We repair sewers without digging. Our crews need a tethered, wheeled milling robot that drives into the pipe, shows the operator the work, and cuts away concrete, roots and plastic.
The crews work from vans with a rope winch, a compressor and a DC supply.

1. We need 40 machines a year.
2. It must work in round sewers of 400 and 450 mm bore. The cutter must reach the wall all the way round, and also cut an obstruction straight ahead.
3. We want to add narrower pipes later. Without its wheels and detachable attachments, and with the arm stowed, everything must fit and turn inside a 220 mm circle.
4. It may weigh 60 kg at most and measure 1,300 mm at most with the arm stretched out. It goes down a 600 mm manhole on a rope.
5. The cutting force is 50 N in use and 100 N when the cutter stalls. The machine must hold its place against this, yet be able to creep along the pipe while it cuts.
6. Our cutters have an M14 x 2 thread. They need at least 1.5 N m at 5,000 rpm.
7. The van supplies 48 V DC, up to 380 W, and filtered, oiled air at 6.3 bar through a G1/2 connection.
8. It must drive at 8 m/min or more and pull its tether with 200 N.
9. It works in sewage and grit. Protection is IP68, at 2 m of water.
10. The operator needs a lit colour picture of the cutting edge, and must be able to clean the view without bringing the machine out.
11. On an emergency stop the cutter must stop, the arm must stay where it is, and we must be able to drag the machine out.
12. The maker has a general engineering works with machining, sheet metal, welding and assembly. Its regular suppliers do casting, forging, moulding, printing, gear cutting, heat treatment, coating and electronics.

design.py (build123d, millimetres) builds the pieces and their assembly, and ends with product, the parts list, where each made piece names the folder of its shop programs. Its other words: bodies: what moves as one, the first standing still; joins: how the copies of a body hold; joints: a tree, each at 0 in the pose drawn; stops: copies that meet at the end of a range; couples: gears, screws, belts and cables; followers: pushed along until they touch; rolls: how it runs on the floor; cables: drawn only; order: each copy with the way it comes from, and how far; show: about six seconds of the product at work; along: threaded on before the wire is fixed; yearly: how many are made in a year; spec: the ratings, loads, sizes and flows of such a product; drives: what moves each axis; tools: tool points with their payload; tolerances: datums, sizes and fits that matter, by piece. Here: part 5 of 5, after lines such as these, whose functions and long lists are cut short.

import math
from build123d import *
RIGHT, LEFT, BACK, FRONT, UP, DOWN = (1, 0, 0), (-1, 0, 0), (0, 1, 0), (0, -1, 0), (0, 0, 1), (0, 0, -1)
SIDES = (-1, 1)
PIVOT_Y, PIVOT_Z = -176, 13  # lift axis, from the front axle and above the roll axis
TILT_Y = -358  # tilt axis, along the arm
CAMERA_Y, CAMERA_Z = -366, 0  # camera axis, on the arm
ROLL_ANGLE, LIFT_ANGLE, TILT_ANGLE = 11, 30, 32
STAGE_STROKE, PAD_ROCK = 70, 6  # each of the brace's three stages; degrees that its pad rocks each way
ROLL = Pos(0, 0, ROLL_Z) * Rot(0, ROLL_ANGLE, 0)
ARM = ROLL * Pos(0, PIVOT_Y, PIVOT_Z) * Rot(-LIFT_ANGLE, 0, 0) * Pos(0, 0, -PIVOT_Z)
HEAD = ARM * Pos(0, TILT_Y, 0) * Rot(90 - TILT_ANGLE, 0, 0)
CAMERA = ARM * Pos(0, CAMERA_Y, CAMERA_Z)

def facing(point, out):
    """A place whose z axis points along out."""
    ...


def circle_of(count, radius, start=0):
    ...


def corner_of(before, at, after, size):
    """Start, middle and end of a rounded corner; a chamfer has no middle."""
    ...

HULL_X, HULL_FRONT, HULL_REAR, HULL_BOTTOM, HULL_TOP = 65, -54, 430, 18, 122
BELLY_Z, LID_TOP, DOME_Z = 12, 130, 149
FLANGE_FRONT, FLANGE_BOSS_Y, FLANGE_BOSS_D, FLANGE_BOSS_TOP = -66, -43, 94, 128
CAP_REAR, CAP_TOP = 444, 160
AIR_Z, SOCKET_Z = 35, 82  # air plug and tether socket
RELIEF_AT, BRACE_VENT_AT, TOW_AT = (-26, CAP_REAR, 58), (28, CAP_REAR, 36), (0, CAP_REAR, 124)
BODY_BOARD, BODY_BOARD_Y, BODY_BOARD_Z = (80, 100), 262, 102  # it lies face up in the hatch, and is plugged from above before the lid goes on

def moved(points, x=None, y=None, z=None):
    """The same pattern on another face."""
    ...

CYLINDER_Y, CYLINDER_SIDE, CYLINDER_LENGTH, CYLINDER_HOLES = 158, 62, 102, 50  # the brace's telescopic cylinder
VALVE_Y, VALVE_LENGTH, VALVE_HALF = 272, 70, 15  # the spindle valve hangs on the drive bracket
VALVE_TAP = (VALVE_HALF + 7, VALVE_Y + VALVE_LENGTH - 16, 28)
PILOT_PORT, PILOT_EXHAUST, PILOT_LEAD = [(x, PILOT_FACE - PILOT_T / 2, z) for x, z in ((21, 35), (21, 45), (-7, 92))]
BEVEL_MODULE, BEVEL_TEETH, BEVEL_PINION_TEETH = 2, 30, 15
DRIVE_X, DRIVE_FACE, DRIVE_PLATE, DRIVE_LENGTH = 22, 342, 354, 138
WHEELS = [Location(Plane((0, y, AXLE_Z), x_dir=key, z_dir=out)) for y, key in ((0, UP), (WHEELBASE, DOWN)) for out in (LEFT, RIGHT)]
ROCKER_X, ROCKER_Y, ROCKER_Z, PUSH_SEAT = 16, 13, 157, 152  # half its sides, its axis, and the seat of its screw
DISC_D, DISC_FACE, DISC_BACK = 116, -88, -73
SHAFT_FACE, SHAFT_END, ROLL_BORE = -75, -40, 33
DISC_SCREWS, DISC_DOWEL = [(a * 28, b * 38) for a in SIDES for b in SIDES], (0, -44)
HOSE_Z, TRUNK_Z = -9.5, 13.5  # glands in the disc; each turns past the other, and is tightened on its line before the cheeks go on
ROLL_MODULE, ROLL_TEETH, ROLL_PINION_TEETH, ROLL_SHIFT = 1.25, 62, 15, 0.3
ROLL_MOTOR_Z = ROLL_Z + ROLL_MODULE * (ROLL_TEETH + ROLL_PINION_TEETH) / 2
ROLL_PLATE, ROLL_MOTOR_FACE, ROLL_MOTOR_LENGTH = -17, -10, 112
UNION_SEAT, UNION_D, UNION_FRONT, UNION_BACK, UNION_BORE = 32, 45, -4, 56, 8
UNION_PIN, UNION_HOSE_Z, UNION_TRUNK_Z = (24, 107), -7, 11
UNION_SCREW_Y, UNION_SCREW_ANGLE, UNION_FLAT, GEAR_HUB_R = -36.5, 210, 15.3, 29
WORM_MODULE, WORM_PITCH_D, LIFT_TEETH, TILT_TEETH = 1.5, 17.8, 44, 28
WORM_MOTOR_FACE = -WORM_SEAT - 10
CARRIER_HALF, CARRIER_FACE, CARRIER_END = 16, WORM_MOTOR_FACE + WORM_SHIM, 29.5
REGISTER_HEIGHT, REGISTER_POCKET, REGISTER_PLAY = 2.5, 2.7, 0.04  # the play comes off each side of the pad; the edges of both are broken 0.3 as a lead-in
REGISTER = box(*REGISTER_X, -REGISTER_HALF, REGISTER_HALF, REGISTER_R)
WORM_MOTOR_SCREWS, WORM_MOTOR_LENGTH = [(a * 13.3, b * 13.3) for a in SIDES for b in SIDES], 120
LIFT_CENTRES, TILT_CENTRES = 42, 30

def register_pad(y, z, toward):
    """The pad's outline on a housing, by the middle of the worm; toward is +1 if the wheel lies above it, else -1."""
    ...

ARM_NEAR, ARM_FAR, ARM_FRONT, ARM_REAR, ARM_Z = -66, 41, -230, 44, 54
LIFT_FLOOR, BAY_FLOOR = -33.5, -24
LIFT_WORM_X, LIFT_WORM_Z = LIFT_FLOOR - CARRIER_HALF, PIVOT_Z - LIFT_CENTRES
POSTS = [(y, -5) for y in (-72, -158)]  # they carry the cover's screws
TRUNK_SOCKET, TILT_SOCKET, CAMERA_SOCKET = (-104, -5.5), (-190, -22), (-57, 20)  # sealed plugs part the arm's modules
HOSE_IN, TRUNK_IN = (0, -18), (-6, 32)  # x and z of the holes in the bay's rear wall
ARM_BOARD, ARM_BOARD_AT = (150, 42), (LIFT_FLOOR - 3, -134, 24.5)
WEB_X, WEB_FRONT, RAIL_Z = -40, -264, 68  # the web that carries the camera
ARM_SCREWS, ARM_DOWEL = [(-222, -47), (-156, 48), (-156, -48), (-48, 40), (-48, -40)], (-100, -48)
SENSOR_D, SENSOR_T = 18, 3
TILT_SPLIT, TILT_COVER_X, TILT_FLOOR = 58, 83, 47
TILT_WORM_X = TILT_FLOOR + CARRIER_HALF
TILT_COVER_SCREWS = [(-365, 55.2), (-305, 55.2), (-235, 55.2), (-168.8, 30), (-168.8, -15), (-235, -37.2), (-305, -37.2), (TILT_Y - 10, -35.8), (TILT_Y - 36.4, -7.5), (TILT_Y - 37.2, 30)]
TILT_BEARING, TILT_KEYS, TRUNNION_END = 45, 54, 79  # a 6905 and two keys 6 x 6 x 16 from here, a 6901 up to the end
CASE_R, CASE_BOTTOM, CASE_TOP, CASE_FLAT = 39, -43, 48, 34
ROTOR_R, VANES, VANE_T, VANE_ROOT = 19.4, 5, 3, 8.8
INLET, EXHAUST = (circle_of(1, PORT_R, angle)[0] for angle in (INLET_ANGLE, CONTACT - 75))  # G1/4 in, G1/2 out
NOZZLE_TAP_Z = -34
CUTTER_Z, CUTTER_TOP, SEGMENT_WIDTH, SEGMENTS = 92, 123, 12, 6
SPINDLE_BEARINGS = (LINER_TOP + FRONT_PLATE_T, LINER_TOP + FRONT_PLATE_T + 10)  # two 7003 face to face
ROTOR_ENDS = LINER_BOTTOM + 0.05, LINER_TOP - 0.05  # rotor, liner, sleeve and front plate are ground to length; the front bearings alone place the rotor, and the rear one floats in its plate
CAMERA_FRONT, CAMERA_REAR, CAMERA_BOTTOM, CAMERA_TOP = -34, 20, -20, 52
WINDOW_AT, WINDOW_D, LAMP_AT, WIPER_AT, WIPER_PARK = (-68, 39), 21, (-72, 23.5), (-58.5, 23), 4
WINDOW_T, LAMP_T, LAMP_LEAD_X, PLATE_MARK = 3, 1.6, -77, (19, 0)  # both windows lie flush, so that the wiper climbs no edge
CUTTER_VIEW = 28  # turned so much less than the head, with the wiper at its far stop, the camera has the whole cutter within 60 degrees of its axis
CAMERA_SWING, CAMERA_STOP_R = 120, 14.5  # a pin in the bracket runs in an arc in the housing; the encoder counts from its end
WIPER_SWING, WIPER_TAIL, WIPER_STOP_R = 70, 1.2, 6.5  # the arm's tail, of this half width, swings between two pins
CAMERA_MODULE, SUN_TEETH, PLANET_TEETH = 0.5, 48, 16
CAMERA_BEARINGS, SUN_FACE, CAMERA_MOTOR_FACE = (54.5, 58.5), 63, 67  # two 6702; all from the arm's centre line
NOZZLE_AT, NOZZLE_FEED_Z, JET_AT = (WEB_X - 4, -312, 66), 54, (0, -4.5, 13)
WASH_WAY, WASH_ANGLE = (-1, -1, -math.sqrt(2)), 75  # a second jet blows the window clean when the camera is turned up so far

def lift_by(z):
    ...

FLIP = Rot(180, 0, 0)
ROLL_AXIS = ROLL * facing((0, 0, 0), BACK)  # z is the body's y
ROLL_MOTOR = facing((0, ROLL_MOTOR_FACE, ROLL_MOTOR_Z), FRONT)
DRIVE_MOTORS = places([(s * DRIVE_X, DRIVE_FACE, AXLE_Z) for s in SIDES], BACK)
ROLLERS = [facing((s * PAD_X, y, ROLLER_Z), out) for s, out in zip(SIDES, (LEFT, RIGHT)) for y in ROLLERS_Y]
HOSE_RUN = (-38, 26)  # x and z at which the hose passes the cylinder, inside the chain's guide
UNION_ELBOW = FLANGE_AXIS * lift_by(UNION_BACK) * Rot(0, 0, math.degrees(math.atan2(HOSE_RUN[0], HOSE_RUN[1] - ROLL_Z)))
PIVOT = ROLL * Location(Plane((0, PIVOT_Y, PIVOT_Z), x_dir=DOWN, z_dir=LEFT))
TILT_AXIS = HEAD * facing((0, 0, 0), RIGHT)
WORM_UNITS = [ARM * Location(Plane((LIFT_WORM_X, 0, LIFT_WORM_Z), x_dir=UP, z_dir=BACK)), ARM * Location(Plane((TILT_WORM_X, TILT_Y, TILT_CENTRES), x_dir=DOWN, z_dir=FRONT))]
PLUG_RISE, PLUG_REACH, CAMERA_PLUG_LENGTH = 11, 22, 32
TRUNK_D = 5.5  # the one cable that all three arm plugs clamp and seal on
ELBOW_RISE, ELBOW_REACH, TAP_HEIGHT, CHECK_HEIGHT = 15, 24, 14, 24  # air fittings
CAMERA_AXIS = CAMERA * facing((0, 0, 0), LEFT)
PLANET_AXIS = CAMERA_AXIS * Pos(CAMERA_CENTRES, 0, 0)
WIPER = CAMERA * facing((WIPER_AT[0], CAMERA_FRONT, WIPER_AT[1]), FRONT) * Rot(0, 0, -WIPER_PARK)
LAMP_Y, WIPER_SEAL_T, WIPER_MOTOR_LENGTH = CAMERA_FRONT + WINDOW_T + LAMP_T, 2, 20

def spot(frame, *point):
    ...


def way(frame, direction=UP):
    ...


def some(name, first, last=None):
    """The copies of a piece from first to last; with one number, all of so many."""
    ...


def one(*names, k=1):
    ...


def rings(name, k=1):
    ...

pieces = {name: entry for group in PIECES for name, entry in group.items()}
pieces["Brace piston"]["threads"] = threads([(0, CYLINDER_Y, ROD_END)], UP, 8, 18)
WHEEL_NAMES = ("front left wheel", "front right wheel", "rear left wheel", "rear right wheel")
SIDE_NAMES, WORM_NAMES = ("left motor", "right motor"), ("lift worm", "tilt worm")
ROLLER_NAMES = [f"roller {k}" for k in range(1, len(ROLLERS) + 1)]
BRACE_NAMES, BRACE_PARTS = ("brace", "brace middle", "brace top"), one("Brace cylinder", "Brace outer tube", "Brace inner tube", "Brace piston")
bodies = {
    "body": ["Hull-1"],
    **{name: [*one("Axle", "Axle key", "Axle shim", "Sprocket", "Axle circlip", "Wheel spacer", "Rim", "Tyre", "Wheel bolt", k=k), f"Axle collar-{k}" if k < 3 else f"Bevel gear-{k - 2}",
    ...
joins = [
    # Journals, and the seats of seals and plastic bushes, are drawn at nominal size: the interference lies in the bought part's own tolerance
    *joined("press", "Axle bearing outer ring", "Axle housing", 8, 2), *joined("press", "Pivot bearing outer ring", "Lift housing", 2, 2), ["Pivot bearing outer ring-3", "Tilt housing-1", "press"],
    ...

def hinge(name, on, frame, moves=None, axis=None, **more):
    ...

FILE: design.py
joints = [  # roll, lift and tilt have absolute sensors and no hard stops: their ranges are the controller's
    *[hinge(name, "body", w * lift_by(HULL_X), axis=list(RIGHT)) for name, w in zip(WHEEL_NAMES, WHEELS)],
    *[hinge(name, "body", m) for name, m in zip(SIDE_NAMES, DRIVE_MOTORS)],
    *[{"name": name, "type": "slide", "on": holder, "moves": name, "at": [0, CYLINDER_Y, LID_TOP], "axis": list(UP), "range": [0, STAGE_STROKE]} for holder, name in zip(("body", *BRACE_NAMES), BRACE_NAMES)],
    hinge("pad", "brace top", facing((0, CYLINDER_Y, ROCKER_Z), RIGHT), range=[-PAD_ROCK, PAD_ROCK], after={"brace": STAGE_STROKE}, holds_by="load"),  # the pipe's crown levels it
    *[hinge(name, "pad", p * lift_by(5)) for name, p in zip(ROLLER_NAMES, ROLLERS)],
    hinge("arm roll", "body", ROLL_AXIS * lift_by(FLANGE_BOSS_Y - 6.5), "roll", range=[-210 - ROLL_ANGLE, 210 - ROLL_ANGLE]),
    hinge("roll motor", "body", ROLL_MOTOR),
    hinge("lift", "roll", PIVOT, "arm", range=[-LIFT_ANGLE, 90 - LIFT_ANGLE]),
    *[hinge(name, "arm", unit) for name, unit in zip(WORM_NAMES, WORM_UNITS)],
    hinge("tilt", "arm", TILT_AXIS * lift_by(TILT_BEARING) * FLIP, "head", range=[-TILT_ANGLE, 85 - TILT_ANGLE]),
    hinge("spindle", "head", HEAD * lift_by(SPINDLE_BEARINGS[1])),
    hinge("camera", "arm", CAMERA_AXIS * lift_by(CAMERA_BEARINGS[1]), range=[-CAMERA_SWING, CAMERA_SWING]),
    hinge("camera motor", "camera", PLANET_AXIS * lift_by(CAMERA_MOTOR_FACE)),
    hinge("wiper", "camera", WIPER, range=[0, WIPER_SWING]),
]

couples = [
    *[{"follows": WHEEL_NAMES[k - 1], "drive": WHEEL_NAMES[k + 1], "between": [f"Sprocket-{k}", f"Sprocket-{k + 2}"], "belt": f"Chain-{k}"} for k in (1, 2)],
    *[{"follows": SIDE_NAMES[k - 1], "drive": WHEEL_NAMES[k + 1], "ratio": side * BEVEL_TEETH / BEVEL_PINION_TEETH, "between": one("Bevel pinion", "Bevel gear", k=k)} for k, side in zip((1, 2), SIDES)],
    {"follows": "roll motor", "drive": "arm roll", "ratio": ROLL_TEETH / ROLL_PINION_TEETH, "between": one("Roll pinion", "Roll gear")},
    {"follows": "lift worm", "drive": "lift", "ratio": -LIFT_TEETH, "between": one("Worm", "Lift wheel")},
    {"follows": "tilt worm", "drive": "tilt", "ratio": TILT_TEETH, "between": ["Worm-2", "Tilt wheel-1"]},
    {"follows": "camera motor", "drive": "camera", "ratio": SUN_TEETH / PLANET_TEETH, "between": one("Camera pinion", "Sun gear")},
]

drives = [
    *[{"joint": WHEEL_NAMES[k + 1], "by": one("Drive motor", "Drive motor shaft", k=k), "rated": 20, "peak": 30, "speed": 132} for k in (1, 2)],
    *[{"joint": name, "by": BRACE_PARTS[k:k + 2], "rated": force, "peak": force, "speed": 20} for k, (name, force) in enumerate(zip(BRACE_NAMES, (1175, 750, 480)))],  # each bore at 6.3 bar, less friction
    {"joint": "arm roll", "by": one("Roll motor", "Roll motor shaft"), "rated": 60, "peak": 85, "speed": 12, "brake": True},
    {"joint": "lift", "by": one("Worm motor", "Worm motor shaft"), "rated": 70, "peak": 95, "speed": 8},  # at the worm's worst efficiency of 0.31 these take 5.1 and 7 N m
    {"joint": "tilt", "by": one("Worm motor", "Worm motor shaft", k=2), "rated": 25, "peak": 45, "speed": 12},  # the controller limits its current
    {"joint": "spindle", "by": one("Liner", "Rotor"), "rated": 2, "peak": 3.7, "speed": 30000},  # the air drives the vanes between these two; peak is its stall at 6.3 bar
    {"joint": "camera", "by": one("Camera motor", "Camera motor shaft"), "rated": 0.45, "peak": 0.6, "speed": 30},
    {"joint": "wiper", "by": one("Wiper motor", "Wiper motor shaft"), "rated": 0.05, "peak": 0.08, "speed": 90},
]

# The boards' sockets, at the point where the lead leaves each: (x, y) on the body board, (y, z) on the arm board
BODY_SOCKETS = {"tether": (18, 312), "trunk": (36, 212), "left": (-12.5, 212), "right": (12.5, 212), "roll": (-36, 212), "reader": (-22, 240), "spindle valve": (0, 270), "brace valve": (-9, 270)}
ARM_SOCKETS = {"trunk": (-104, 30), "lift": (-168, 10), "tilt": (-190, 12), "camera": (-187, 35), "lift sensor": (-76, 13)}
EDGE_Z, PLUG_Z, OVER_Z, PLUG_X = BODY_BOARD_Z + 5, BODY_BOARD_Z + 9, BODY_BOARD_Z + 17.5, ARM_BOARD_AT[0] - 9
FRAMES = {"body": Pos(), "roll": ROLL, "arm": ARM, "head": HEAD, "camera": CAMERA}


def lead(d, finish, *corners):
    """A cable or hose by its corners (link, x, y, z), each bent at a little over three diameters."""
    spots = [(FRAMES[link] * Pos(*point)).position for link, *point in corners]
    ways = [(b - a).normalized() for a, b in zip(spots, spots[1:])]
    through = [(corners[0][0], spots[0], ways[0])]
    for k in range(1, len(spots) - 1):
        if ways[k - 1].get_angle(ways[k]) < 0.5:
            through.append((corners[k][0], spots[k], ways[k]))
        else:
            start, _, end = corner_of(spots[k - 1], spots[k], spots[k + 1], 3.15 * d)
            through += [(corners[k][0], start, ways[k - 1]), (corners[k][0], end, ways[k])]
    through.append((corners[-1][0], spots[-1], ways[-1]))
    return {"d": d, "finish": finish, "through": [[link, [round(v, 2) for v in at], [round(v, 4) for v in along]] for link, at, along in through]}


def on(link, *points):
    return [(link, *p) for p in points]


def from_arm_board(socket, x):
    return on("arm", (PLUG_X, *ARM_SOCKETS[socket]), (x, *ARM_SOCKETS[socket]))


def from_body_board(socket, y, z):
    """Up from its socket, forward over the board, and down before it."""
    x = BODY_SOCKETS[socket][0]
    return on("body", (*BODY_SOCKETS[socket], PLUG_Z), (*BODY_SOCKETS[socket], OVER_Z), (x, y, OVER_Z), (x, y, z))


CABLE, HOSE = "black rubber", "blue plastic"
TILT_LEG = [(TILT_SOCKET[0] + PLUG_REACH, TILT_SOCKET[1]), (-150, TILT_SOCKET[1]), (-110, -34), (-72, -34)]
TILT_LOOP = [*[(BAY_FLOOR + PLUG_RISE, *p) for p in TILT_LEG], *[(ARM_FAR - PLUG_RISE, *p) for p in reversed(TILT_LEG)]]
TRUNK_LOOP_Y = -154  # the trunk, 265 long from gland to plug, slides in its bush as the arm lifts; its slack lies in a loop in the bay
TRUNK_LOOP = [(TRUNK_IN[0], TRUNK_LOOP_Y, TRUNK_IN[1]), *[(BAY_FLOOR + PLUG_RISE, y, TRUNK_SOCKET[1]) for y in (TRUNK_LOOP_Y, TRUNK_SOCKET[0] - PLUG_REACH)]]
HOSE_X, ELBOW_Z = INLET[0], CASE_BOTTOM - ELBOW_RISE

# Supply. The tether brings 48 V, up to 7.9 A, to the tether socket, with an RS-485 pair and a balanced video pair, which both boards only pass on to the camera.
# The controllers limit the sum of the currents to 7.9 A: the wheels stand while the arm works. The stop button on the desk cuts the 48 V:
# the roll brake closes, the worms hold, the spindle valve shuts and the brace comes down. Air comes at 6.3 bar to the G1/2 plug.
#   48 V, 7.9 A  tether socket - 6 mm cable - body board, fuse F1 (8 A) - fuses F3 and F4 (3 A) to the drive bridges, F5 (2 A) to roll bridge and brake, F2 (3 A) to the 5.5 mm trunk, the union's slip ring and the arm board
#   12 V, 1 A    converter on each board: valves (body); camera, lamp, camera and wiper bridges (arm)
#   3.3 V, 0.2 A converter on each board: controller, line driver, encoders and sensors
#   drive motors, 48 V 2.8 A peak, and encoders    body board, one bridge each, 4 mm cables
#   roll motor, 48 V 1.8 A peak, and brake         body board, bridge and low-side switch, 4 mm cable
#   roll reader                                    body board, SSI input, 2.5 mm cable
#   spindle and brace valves, 12 V                 body board, low-side switches, 2.5 mm cables
#   lift motor 1.3 A, tilt motor 1 A peak, 48 V    arm board, one bridge each, 3 mm cables, and 5.5 mm between the plugs in the wet bay; the tilt cable also carries the tilt sensor's three cores
#   lift and tilt sensors                          arm board, analogue inputs, 2 mm leads
#   camera motor and encoder, wiper, lamp, camera  arm board, two bridges that sense the stops by their current, and a dimmer; 3 mm cable to the slip ring, 1 mm leads beyond it
# In the arm plugs, 48 V and its return (trunk) and the two motor leads (tilt) take contacts of 6 A.
# Each lead is drawn as one round cable, without its cores and its plug
cables = [
    lead(6, CABLE, *on("body", (0, CAP_REAR - 18, SOCKET_Z), (0, 412, SOCKET_Z), (BODY_SOCKETS["tether"][0], 382, EDGE_Z), (*BODY_SOCKETS["tether"], EDGE_Z))),
    *[lead(4, CABLE, *on("body", (*BODY_SOCKETS[side], EDGE_Z), (BODY_SOCKETS[side][0], 191.3, EDGE_Z), (BODY_SOCKETS[side][0], 191.3, 76), (BODY_SOCKETS[side][0], DRIVE_FACE - DRIVE_LENGTH, 76)))
      for side in ("left", "right")],
    lead(4, CABLE, *on("body", (*BODY_SOCKETS["roll"], EDGE_Z), (-36, 170, EDGE_Z), (-36, 135, 101), (-36, 110, 101), (-28, 96, 95), (-12.7, 96, ROLL_MOTOR_Z - 12.7))),
    lead(2.5, CABLE, *from_body_board("reader", 200, 84), *on("body", (-35, 189, 84), (-35, 70, 84), (-24, 15, 96), (-24, ROLL_MOTOR_FACE + 4, 96))),
    lead(2.5, CABLE, *from_body_board("spindle valve", 196, 58), *on("body", (0, 290, 58), (0, 290, AIR_Z + VALVE_HALF))),
    lead(2.5, CABLE, *on("body", (*BODY_SOCKETS["brace valve"], PLUG_Z), (*BODY_SOCKETS["brace valve"], OVER_Z), (-40.5, 240, OVER_Z), (-40.5, 196, OVER_Z), (-40.5, 180, 96), (-35, 150, PILOT_LEAD[2]),
                         (-35, *PILOT_LEAD[1:]), PILOT_LEAD)),
    lead(TRUNK_D, CABLE, *on("body", (*BODY_SOCKETS["trunk"], EDGE_Z), (36, 170, EDGE_Z), (36, 135, 98), (36, 105, 98), (12, 75, 88), (12, UNION_BACK, 88))),
    lead(TRUNK_D, CABLE, *on("roll", (0, SHAFT_END, UNION_TRUNK_Z), (0, SHAFT_END - 10, UNION_TRUNK_Z), (0, SHAFT_FACE + 2, TRUNK_Z), (0, DISC_FACE - 32, TRUNK_Z)),
         *on("arm", (TRUNK_IN[0], 5, 42), (TRUNK_IN[0], -30, TRUNK_IN[1]), *TRUNK_LOOP)),
    lead(TRUNK_D, CABLE, *on("arm", (BAY_FLOOR - 8, *TRUNK_SOCKET), (-64, *TRUNK_SOCKET)), *from_arm_board("trunk", -64)[::-1]),
    lead(3, CABLE, *from_arm_board("lift", -57), *on("arm", (-55, -168, LIFT_WORM_Z), (-55, WORM_MOTOR_FACE - WORM_MOTOR_LENGTH, LIFT_WORM_Z))),
    lead(3, CABLE, *from_arm_board("tilt", -57), *on("arm", (-57, *TILT_SOCKET), (BAY_FLOOR - 8, *TILT_SOCKET))),
    lead(TRUNK_D, CABLE, *on("arm", *TILT_LOOP)),  # long enough to plug while the tilt housing stands off
    lead(3, CABLE, *on("arm", (ARM_FAR + 8, *TILT_SOCKET), (TILT_WORM_X, *TILT_SOCKET), (TILT_WORM_X, TILT_SOCKET[0], TILT_CENTRES), (TILT_WORM_X, TILT_Y - WORM_MOTOR_FACE + WORM_MOTOR_LENGTH, TILT_CENTRES))),
    lead(2, CABLE, *from_arm_board("lift sensor", -60), *on("arm", (-67.5, -40, PIVOT_Z), (-67.5, -SENSOR_D / 2, PIVOT_Z))),
    lead(2, CABLE, *on("arm", (80.8, TILT_Y + SENSOR_D / 2, 0), (80.8, TILT_Y + 17, 0), (74, TILT_Y + 26, 0), (TILT_WORM_X, -207, 0), (TILT_WORM_X, -207, TILT_CENTRES - 13))),
    lead(3, CABLE, *from_arm_board("camera", CAMERA_SOCKET[0]), *on("arm", (CAMERA_SOCKET[0], -208, CAMERA_SOCKET[1]), (CAMERA_SOCKET[0], ARM_FRONT + 8, CAMERA_SOCKET[1]))),
    lead(3, CABLE, *on("arm", (CAMERA_SOCKET[0], ARM_FRONT - CAMERA_PLUG_LENGTH, CAMERA_SOCKET[1]), (CAMERA_SOCKET[0], -270, CAMERA_SOCKET[1]), (-54, -281, CAMERA_Z), (-45, -296, CAMERA_Z),
                       (-45, CAMERA_Y, CAMERA_Z))),
    lead(1, CABLE, *on("camera", (-68, -1.2, 0), (-74, -1.2, 0), (-74, -5, 0))),
    lead(1, CABLE, *on("camera", (-68, 1.2, 0), (-74, 1.2, 0), (-74, -2, 28.5))),
    *[lead(1, CABLE, *on("camera", (-68, y, -1.4), (x, y, -1.4), (x, -2, LAMP_AT[1]), (x, LAMP_Y, LAMP_AT[1]))) for x, y in ((LAMP_LEAD_X + 0.6, -0.7), (LAMP_LEAD_X - 0.6, 0.7))],
    *[lead(1, CABLE, *on("camera", (-68, y, 1.2), (-71.5, y, 1.2), (-71.5, y, z), (WIPER_AT[0], y - 4, z), (WIPER_AT[0], CAMERA_FRONT + WIPER_SEAL_T + WIPER_MOTOR_LENGTH, z)))
      for y, z in ((-0.6, WIPER_AT[1] - 1), (0.6, WIPER_AT[1] + 1))],
    # Air, filtered and oiled at the compressor: plug - spindle valve - rotary union - vane motor - exhaust valve, with a bleed to the camera's nozzle. A tap before the spindle valve feeds the brace valve,
    # whose exhaust is piped out through the rear cap, so no working air enters the hull. Should a hose let go, the relief valve passes the whole feed at about 1.3 bar. From its gland to the elbow the hose is 460 long:
    # at full lift and tilt it is all but straight, and stowed it lies in a wave in the arm's bay, bent no tighter than 36. The nozzle's tube has a loop likewise.
    lead(12, HOSE, *on("body", (0, CAP_REAR - 26, AIR_Z), (0, VALVE_Y + VALVE_LENGTH + 16, AIR_Z))),
    lead(12, HOSE, *on("body", (0, VALVE_Y - 16, AIR_Z), (0, 240, AIR_Z), *[(HOSE_RUN[0], y, HOSE_RUN[1]) for y in (200, UNION_BACK + ELBOW_RISE)], spot(UNION_ELBOW, 0, ELBOW_REACH, ELBOW_RISE))),
    lead(12, HOSE, *on("roll", (0, SHAFT_END, UNION_HOSE_Z), (0, SHAFT_END - 8, UNION_HOSE_Z), (0, SHAFT_FACE + 2, HOSE_Z), (0, DISC_FACE - 38, HOSE_Z)),
         *on("arm", (HOSE_IN[0], -9, HOSE_IN[1]), (HOSE_IN[0], -85, HOSE_IN[1]), (3, -115, -35), (HOSE_X, -165, -35), (HOSE_X, -208, 44)),
         *on("head", (HOSE_X, INLET[1] + ELBOW_REACH + 83, ELBOW_Z), (HOSE_X, INLET[1] + ELBOW_REACH, ELBOW_Z))),
    lead(4, HOSE, *on("body", VALVE_TAP, (40, *VALVE_TAP[1:]), (40, *PILOT_PORT[1:]), PILOT_PORT)),
    lead(4, HOSE, *on("body", PILOT_EXHAUST, (35, *PILOT_EXHAUST[1:]), (35, 200, 40), *moved([BRACE_VENT_AT], y=260), *moved([BRACE_VENT_AT], y=HULL_REAR - TAP_HEIGHT))),
    lead(4, "black plastic", *on("head", (0, CASE_R - 1 + TAP_HEIGHT, NOZZLE_TAP_Z), (0, 78, NOZZLE_TAP_Z)),
         *on("arm", (30, -280, 50), (30, NOZZLE_AT[1], NOZZLE_FEED_Z), (WEB_X + CHECK_HEIGHT, NOZZLE_AT[1], NOZZLE_FEED_Z))),
]


def put(copies, side=None, travel=40, frame=Pos(), **more):
    """One step of the assembly: the copies come from this side of the frame."""
    return {"put": [copies] if isinstance(copies, str) else copies, **({"from": way(frame, side), "travel": travel} if side else {}), **more}


def put_round(copies, frame, *moves):
    return put(copies, path=[way(frame, move) for move in moves])


def group(name, *steps):
    return {"group": name, "steps": list(steps)}


def axle_steps(k, w):
    inner, outer = 2 * k - 1, 2 * k
    return [
        group(f"axle {k}", put(f"Axle housing-{k}"), put(rings("Axle bearing", inner), DOWN, 15, w), put(rings("Axle bearing", outer), UP, 22, w), put(f"Axle seal-{k}", UP, 10, w),
              put(f"Axle-{k}", UP, 62, w), put(f"Axle shim-{k}", DOWN, 30, w), put(f"Axle key-{k}", RIGHT, 35, w)),
        put(f"Axle housing seal-{k}", UP, 10, w), put(f"@axle {k}", UP, 45, w), put(some("Axle housing screw", 4 * k - 3, 4 * k), UP, 60, w),
        *[put(copy, path=[way(w, (0, 0, -reach)), [0, 0, -85]]) for copy, reach in ((f"Sprocket-{k}", 27), (f"Axle collar-{k}" if k < 3 else f"Bevel gear-{k - 2}", 16), (f"Axle circlip-{k}", 6))],
    ]


def guide_steps(k, out):
    spacers, bolts, washers, nuts, plugs = (some(name, 2 * k - 1, 2 * k) for name in ("Guide spacer", "Guide screw", "Guide washer", "Guide nut", "Side plug"))
    return [put(f"Chain guide-{k}", DOWN, 35), put(spacers, DOWN, 35), put([*bolts, *plugs], out, 35), *[put_round(copies, Pos(), (-12 * out[0], 0, 0), (0, 0, -35)) for copies in (washers, nuts)]]


def wheel_steps(k, w):
    return [group(f"spacer {k}", put(f"Wheel spacer-{k}"), put(some("Hub pin", 2 * k - 1, 2 * k), DOWN, 35, w), put(some("Drive pin", 2 * k - 1, 2 * k), UP, 15, w)), put(f"@spacer {k}", UP, 30, w),
            group(f"wheel {k}", put(f"Rim-{k}"), put(f"Tyre-{k}", UP, 40, w)), put(f"@wheel {k}", UP, 20, w), put(f"Wheel bolt-{k}", UP, 90, w)]  # the tyre is cured on its rim, not pushed on


def worm_group(k, unit):
    return [group(f"worm {k}", put(f"Worm-{k}"), put(rings("Worm bearing", 2 * k - 1), UP, 10, unit), put(rings("Worm bearing", 2 * k), DOWN, 16, unit)),
            group(f"worm drive {k}", put(f"Worm carrier-{k}"), put(f"@worm {k}", DOWN, 68, unit), put(f"Worm shim-{k}", DOWN, 14, unit), put(one("Worm motor", "Worm motor shaft", k=k), DOWN, 14, unit),
                  put(some("Worm motor screw", 4 * k - 3, 4 * k), DOWN, 130, unit))]


order = [  # hoses and cables are drawn in and plugged before the cover over them goes on, which the steps leave out
    put("Hull-1"),
    *[step for k, w in enumerate(WHEELS, 1) for step in axle_steps(k, w)], put(some("Board rail", 2), DOWN, 95), put(some("Board rail screw", 4), DOWN, 100),
    group("drive", put("Drive bracket-1"), *[put(one("Drive motor", "Drive motor shaft", k=k), FRONT, 60) for k in (1, 2)], put(some("Bevel thrust ring", 2), BACK, 26),
          *[put(rings("Bevel bearing", k), BACK, 24) for k in (1, 2)], put("Spindle valve-1", FRONT, 20), put([*some("Drive motor screw", 8), *some("Valve screw", 2)], BACK, 25), put(some("Bevel pinion", 2), BACK, 24)),
    put_round("@drive", Pos(), (0, -12, 0), (0, 0, -95)), put(some("Drive bracket screw", 6), DOWN, 100), *[put(copy, in_place="threaded") for copy in some("Chain", 2)],  # each closed by its connecting link
    *guide_steps(1, LEFT), *guide_steps(2, RIGHT),  # each blade is pushed up until its chain is taut, and clamped

    # The glands are tightened on hose and trunk before the cheeks go on. The hose's end stands out of the roll gear and enters the union as that is pushed home; the trunk's cores are plugged to its leads just before
    group("carrier", put("Carrier disc-1"), put(one("Hose gland", "Cable gland"), FRONT, 12), put(some("Cheek dowel", 2), FRONT, 35), put(some("Cheek", 2), FRONT, 35), put(some("Cheek screw", 4), BACK, 30)),
    group("roll motor", put("Roll bracket-1"), put("Union pin-1", BACK, 12), put(rings("Pinion bearing"), FRONT, 26), put(one("Roll motor", "Roll motor shaft"), BACK, 30), put(some("Roll motor screw", 4), FRONT, 45), put("Roll pinion-1", FRONT, 30),
          put("Roll reader-1", BACK, 125), put(some("Roll reader screw", 2), BACK, 125)),
    group("roll unit", put("Front flange-1"), put(rings("Roll bearing"), BACK, 18), put("Bearing retainer-1", BACK, 10), put(some("Retainer screw", 8), BACK, 12), put("Roll seal-1", FRONT, 12),
          put(some("Roll bracket dowel", 2), BACK, 12), group("bridge", put("Pinion bridge-1"), put(rings("Pinion bearing", 2), BACK, 8)), put("@bridge", BACK, 18),
          put("Roll shaft-1", FRONT, 30), put(some("Roll gear dowel", 2), BACK, 12), put("Roll gear-1", BACK, 20), put(some("Roll gear screw", 6), BACK, 35), put("Roll code ring-1", BACK, 55),
          put("@roll motor", BACK, 35), put(some("Roll bracket screw", 2), BACK, 165), put("Flange seal-1", BACK, 165),
          put(one("Disc seal", "Disc dowel"), FRONT, 12), put("@carrier", FRONT, 15), *[put_round(copy, ROLL, (0, -21, 0), (0, 0, 3 * z)) for copy, (x, z) in zip(some("Disc screw", 4), DISC_SCREWS)],
          put(one("Union stator", "Union rotor"), BACK, 150), put("Union screw-1", RIGHT, 50, ROLL_AXIS * Rot(0, 0, UNION_SCREW_ANGLE)), put("Union elbow-1", BACK, 60)),
    put("@roll unit", FRONT, 165), put(some("Flange screw", 4), FRONT, 30), put("Cover seal-1", UP, 35), put(some("Joint sealant", 2), in_place="poured"),
    put_round("Front cover-1", Pos(), (0, 3, 0), (0, 0, 35)), put(some("Cover tie screw", 2), FRONT, 30), put(some("Front cover screw", 4), UP, 40),

    group("rear cap", put("Rear cap-1"), put("Relief valve-1", BACK, 15), put(one("Air plug", "Tether socket", "Brace exhaust valve", "Fill valve", "Tow eye", "Lifting stud"), BACK, 60),
          put(one("Brace exhaust fitting", "Cap seal"), FRONT, 20)),
    put("@rear cap", BACK, 20), put(some("Rear cap screw", 4), BACK, 30),
    put("Body board-1", UP, 30), put(some("Body board screw", 4), UP, 35),  # its leads are plugged through the open hatch; the two valves have different plugs
    group("lid", put("Lid-1"), put("Cylinder seal-1", DOWN, 10)), put("Lid seal-1", UP, 10), put("@lid", UP, 45), put(some("Lid screw", 12), UP, 25),
    group("cylinder", put(BRACE_PARTS), put("Brace valve-1", FRONT, 10), put(some("Brace valve screw", 2), FRONT, 30)), put("@cylinder", DOWN, 135), put(some("Cylinder screw", 4), UP, 25),
    put("Belly seal-1", DOWN, 10), put("Belly cover-1", DOWN, 15), put(some("Belly screw", 18), DOWN, 15),  # it carries nothing, and closes the hull when every tube and plug is home

    put("Hood-1", UP, 55, ROLL), put("Hood screw-1", UP, 25, ROLL),

    group("lift housing", put("Lift housing-1"), put("Pivot seal-1", LEFT, 40, ARM), put(rings("Pivot bearing"), LEFT, 40, ARM), put("Pivot seal-2", RIGHT, 15, ARM), put(rings("Pivot bearing", 2), RIGHT, 15, ARM),
          put(some("Arm plug", 2), RIGHT, 80, ARM), put("Camera plug-1", FRONT, 45, ARM), put("Tilt housing dowel-1", RIGHT, 12, ARM), put(some("Arm board spacer", 4), LEFT, 40, ARM),
          put("Arm board-1", LEFT, 40, ARM), put(some("Arm board screw", 4), LEFT, 45, ARM), put(one("Hose bush", "Trunk bush"), BACK, 105, ARM)),
    put("@lift housing", FRONT, 80, ARM),
    group("pivot", put("Pivot shaft-1"), put("Sensor magnet-1", UP, 6, PIVOT)),
    put("@pivot", LEFT, 120, ARM), put(some("Pivot pin", 2), UP, 100, ROLL), put("Pivot circlip-2", RIGHT, 10, ARM), put("Pivot shim-1", LEFT, 28, ARM),
    *worm_group(1, WORM_UNITS[0]), group("lift gear", put("@worm drive 1"), put("Lift wheel-1", UP, 12, ARM)), put("@lift gear", LEFT, 40, ARM),  # the throated wheel goes in meshed with its worm
    put_round(some("Worm carrier screw", 4), ARM, (36, 0, 0), (0, 0, -55)), put(some("Lift key", 2), LEFT, 28, ARM), put("Pivot circlip-1", LEFT, 8, ARM),
    group("lift cover", put("Lift cover-1"), put("Angle sensor-1", RIGHT, 8, ARM)),
    put("Lift cover seal-1", LEFT, 8, ARM), put("@lift cover", LEFT, 12, ARM), put([*some("Lift cover screw", len(POSTS)), "Tail screw-1"], RIGHT, 125, ARM),

    group("rotor", put("Rotor-1"), put(some("Vane", VANES), UP, 130, HEAD), put("Rotor sleeve-1", UP, 78, HEAD), put("Front plate-1", UP, 78, HEAD), put(rings("Spindle bearing"), UP, 68, HEAD),
          put(rings("Spindle bearing", 2), UP, 58, HEAD), put("Spindle shim-1", UP, 48, HEAD), put("Spindle circlip-1", UP, 48, HEAD),
          put("Liner-1", DOWN, 66, HEAD), put("Rear plate-1", DOWN, 14, HEAD), put(rings("Rotor bearing"), DOWN, 10, HEAD), put("Liner pin-1", DOWN, 22, HEAD)),
    group("collar", put("Spindle collar-1"), put("Spindle seal-1", DOWN, 45, HEAD), put("Collar vent-1", RIGHT, 12, HEAD)),

    group("spindle", put("Spindle case-1"), put("@rotor", UP, 88, HEAD), put(one("Stack shim", "Preload spring", "Collar seal"), UP, 70, HEAD), put("@collar", UP, 68, HEAD), put(some("Collar screw", 3), UP, 70, HEAD),
          put("Flinger-1", UP, 32, HEAD), put(one("Spindle elbow", "Exhaust valve"), DOWN, 12, HEAD), put("Nozzle fitting-1", BACK, 10, HEAD), put("Trunnion-1", RIGHT, 10, HEAD),
          put(some("Trunnion screw", 4), RIGHT, 55, HEAD), put("Sensor magnet-2", RIGHT, 6, HEAD)),
    *worm_group(2, WORM_UNITS[1]),
    group("tilt housing", put("Tilt housing-1"), put("Arm plug-3", LEFT, 12, ARM), put("Pivot seal-3", RIGHT, 20, ARM), put(rings("Pivot bearing", 3), RIGHT, 20, ARM),
          group("tilt gear", put("@worm drive 2"), put("Tilt wheel-1", DOWN, 10, ARM)), put("@tilt gear", RIGHT, 20, ARM),  # the throated wheel goes in meshed with its worm
          put([*some("Worm carrier screw", 5, 8), *some("Grease screw", 2)], LEFT, 15, ARM), put(some("Tilt cover dowel", 2), RIGHT, 10, ARM),
          put("@spindle", LEFT, 45, ARM), put(some("Tilt key", 2), RIGHT, 28, ARM), put("Tilt circlip-1", RIGHT, 14, ARM),
          group("tilt cover", put("Tilt cover-1"), put("Angle sensor-2", LEFT, 30, ARM), put(rings("Trunnion bearing"), LEFT, 25, ARM)),
          put("Tilt cover seal-1", RIGHT, 25, ARM), put("@tilt cover", RIGHT, 28, ARM), put(some("Tilt cover screw", len(TILT_COVER_SCREWS)), RIGHT, 38, ARM)),
    put("Tilt housing seal-1", RIGHT, 10, ARM), put("@tilt housing", RIGHT, 110, ARM), put(some("Tilt housing screw", len(ARM_SCREWS)), RIGHT, 60, ARM),

    group("camera housing", put("Camera housing-1"), put("Camera seal-1", LEFT, 34, ARM), put(rings("Camera bearing"), LEFT, 32, ARM), put(rings("Camera bearing", 2), LEFT, 28, ARM),
          put("Lamp-1", FRONT, 8, ARM), put(one("Camera window", "Lamp window"), FRONT, 8, ARM), put(one("Wiper motor", "Wiper motor shaft"), FRONT, 26, ARM), put(["Wiper seal-1", *some("Wiper stop pin", 2)], FRONT, 10, ARM),
          group("wiper", put("Wiper arm-1"), put("Wiper blade-1", BACK, 6, ARM)), put("@wiper", FRONT, 8, ARM)),
    group("camera motor", put(one("Camera motor", "Camera motor shaft")), put("Camera pinion-1", RIGHT, 8, ARM)),
    group("camera plate", put("Camera plate-1"), put("Camera module-1", RIGHT, 8, ARM), put(some("Camera module screw", 4), LEFT, 12, ARM)),
    group("camera", put("Camera bracket-1"), put(one("Camera stub", "Camera stop pin"), LEFT, 12, ARM), put_round("Stub sleeve-1", ARM, (0, 9, 0), (-25, 0, 0)), put("Guard-1", LEFT, 22, ARM), put(some("Guard screw", 2), LEFT, 28, ARM), put("Nozzle-1", UP, 10, ARM),
          put("Nozzle check valve-1", RIGHT, 8, ARM), put(one("Slip ring stator", "Slip ring rotor"), LEFT, 24, ARM), put("@camera housing", LEFT, 22, ARM), put("Sun gear-1", LEFT, 24, ARM),
          put("@camera motor", LEFT, 24, ARM), put("@camera plate", LEFT, 28, ARM), put(some("Camera plate screw", 4), LEFT, 14, ARM)),
    put("Skid-1", DOWN, 50, ARM), put(some("Skid screw", 2), LEFT, 60, ARM), put(some("Skid screw", 3, 4), RIGHT, 60, ARM),
    put("@camera", UP, 140, ARM), put(some("Camera bracket screw", 2), LEFT, 60, ARM), put("Knob-1", LEFT, 60, ARM),

    group("pad", put("Pad beam-1"), put("Rocker-1", DOWN, 30), put("Rocker pin-1", LEFT, 42), put("Rocker pin-2", RIGHT, 42), put("Pad buffer-1", DOWN, 24),
          *[put(copy, UP, 12) for copy in ("Front pad plate-1", *some("Pad plate", 2))], put(some("Pad plate screw", 12), DOWN, 35),
          *[step for k, p in enumerate(ROLLERS, 1) for step in (group(f"roller {k}", put(f"Roller-{k}"), put(f"Roller bush-{k}", DOWN, 12, p)), put(f"@roller {k}", UP, 10, p), put(f"Roller screw-{k}", UP, 25, p))]),
    put("@pad", UP, 30), put("Push screw-1", UP, 45),
    *[step for k, w in enumerate(WHEELS, 1) for step in wheel_steps(k, w)],
    group("cutter", put("Cutter body-1"), put(some("Crown segment", SEGMENTS), UP, 20, HEAD), put(some("Rim segment", SEGMENTS), UP, 36, HEAD)), put("@cutter", UP, 20, HEAD),
]


def sides_of(corners):
    """The middle of each side of an outline."""
    return [((a[0] + b[0]) / 2, (a[1] + b[1]) / 2) for a, b in zip(corners, corners[1:] + corners[:1])]


def placed_within(band, points):
    return {"features": [{"at": [round(v, 3) for v in p], "place": band} for p in points]}


REGISTER_BAND, GROUND_BAND = 0.02, 0.01  # plus or minus, on the flanks of the registers and on the rotor's length
tolerances = {
    "Worm carrier": placed_within(REGISTER_BAND, [(x, s * (CARRIER_HALF - REGISTER_HEIGHT / 2), z) for s in SIDES for x, z in sides_of(REGISTER)]),
    "Lift housing": placed_within(REGISTER_BAND, [(LIFT_FLOOR - REGISTER_HEIGHT / 2, *p) for p in sides_of(register_pad(0, LIFT_WORM_Z, 1))]),
    "Tilt housing": placed_within(REGISTER_BAND, [(TILT_FLOOR + REGISTER_HEIGHT / 2, *p) for p in sides_of(register_pad(TILT_Y, TILT_CENTRES, -1))]),
    "Rotor": placed_within(GROUND_BAND, [(*circle_of(1, (VANE_ROOT + ROTOR_R) / 2, 180 / VANES)[0], ROTOR_ENDS[0])]),
}

product = {
    "name": "Tethered sewer milling robot, on its wheels for bores of 400 to 450 mm",
    "yearly": 40,
    "pieces": pieces, "bodies": bodies, "joins": joins, "joints": joints, "couples": couples, "drives": drives, "cables": cables, "order": order, "tolerances": tolerances,
    "stops": [*[{"joint": name, "at": at, "between": [BRACE_PARTS[k + 1], BRACE_PARTS[k]]} for k, name in enumerate(BRACE_NAMES) for at in (0, STAGE_STROKE)],
              *[{"joint": "pad", "at": s * PAD_ROCK, "between": one("Front pad plate", "Rocker")} for s in SIDES],
              *[{"joint": "camera", "at": s * CAMERA_SWING, "between": one("Camera housing", "Camera stop pin")} for s in SIDES],
              *[{"joint": "wiper", "at": at, "between": ["Wiper arm-1", f"Wiper stop pin-{k}"]} for k, at in enumerate((0, WIPER_SWING), 1)]],
    "followers": [{"joint": "pad", "between": one("Pad buffer", "Lid"), "toward": -1}],  # the pad's tail rests on the lid; raised, it hangs on its stop until the rollers meet the crown
    "rolls": {"along": list(FRONT), "wheels": [[name, f"Tyre-{k}"] for k, name in enumerate(WHEEL_NAMES, 1)]},
    "tools": [{"on": "Cutter body-1", "at": spot(HEAD, 0, 0, CUTTER_TOP), "payload_kg": 5}],
    "show": [
        {"move": {"roll": 250, "lift": -5, "tilt": -25}, "seconds": 1.2},
        {"move": {**dict.fromkeys(BRACE_NAMES, STAGE_STROKE), "camera": WASH_ANGLE, "wiper": WIPER_SWING}, "seconds": 1},
        {"move": {"lift": 25, "tilt": 30, "spindle": 1080, "camera": TILT_ANGLE + 30 - CUTTER_VIEW}, "seconds": 1.2},
        {"move": {"arm roll": 55, "spindle": 2160}, "seconds": 1},
        {"move": {"arm roll": -12, "spindle": 3960}, "seconds": 1.5},
        {"move": {"arm roll": 0, "lift": 0, "tilt": 0, "camera": 0, "wiper": 0, **dict.fromkeys(BRACE_NAMES, 0), "spindle": 4320}, "seconds": 1},
    ],
    "spec": {"grams": 54000,
             "volts": 48, "watts": 380, "ip": 68, "mates": [["Rotor-1", "M14"], ["Rear cap-1", "G1/2"]],
             "flows": [{"of": "air", "bar": 6.3, "in": spot(HEAD, INLET[0], INLET[1] + ELBOW_REACH - 2, ELBOW_Z), "out": spot(HEAD, *EXHAUST, CASE_BOTTOM - 18)}],  # only the stretch through the vane motor
             "loads": [{"on": "Cutter body-1", "newtons": 100, "way": way(HEAD, DOWN), "at": spot(HEAD, 0, 0, CUTTER_TOP)}, {"in": "Spindle case-1", "bar": 6.3}]},
}
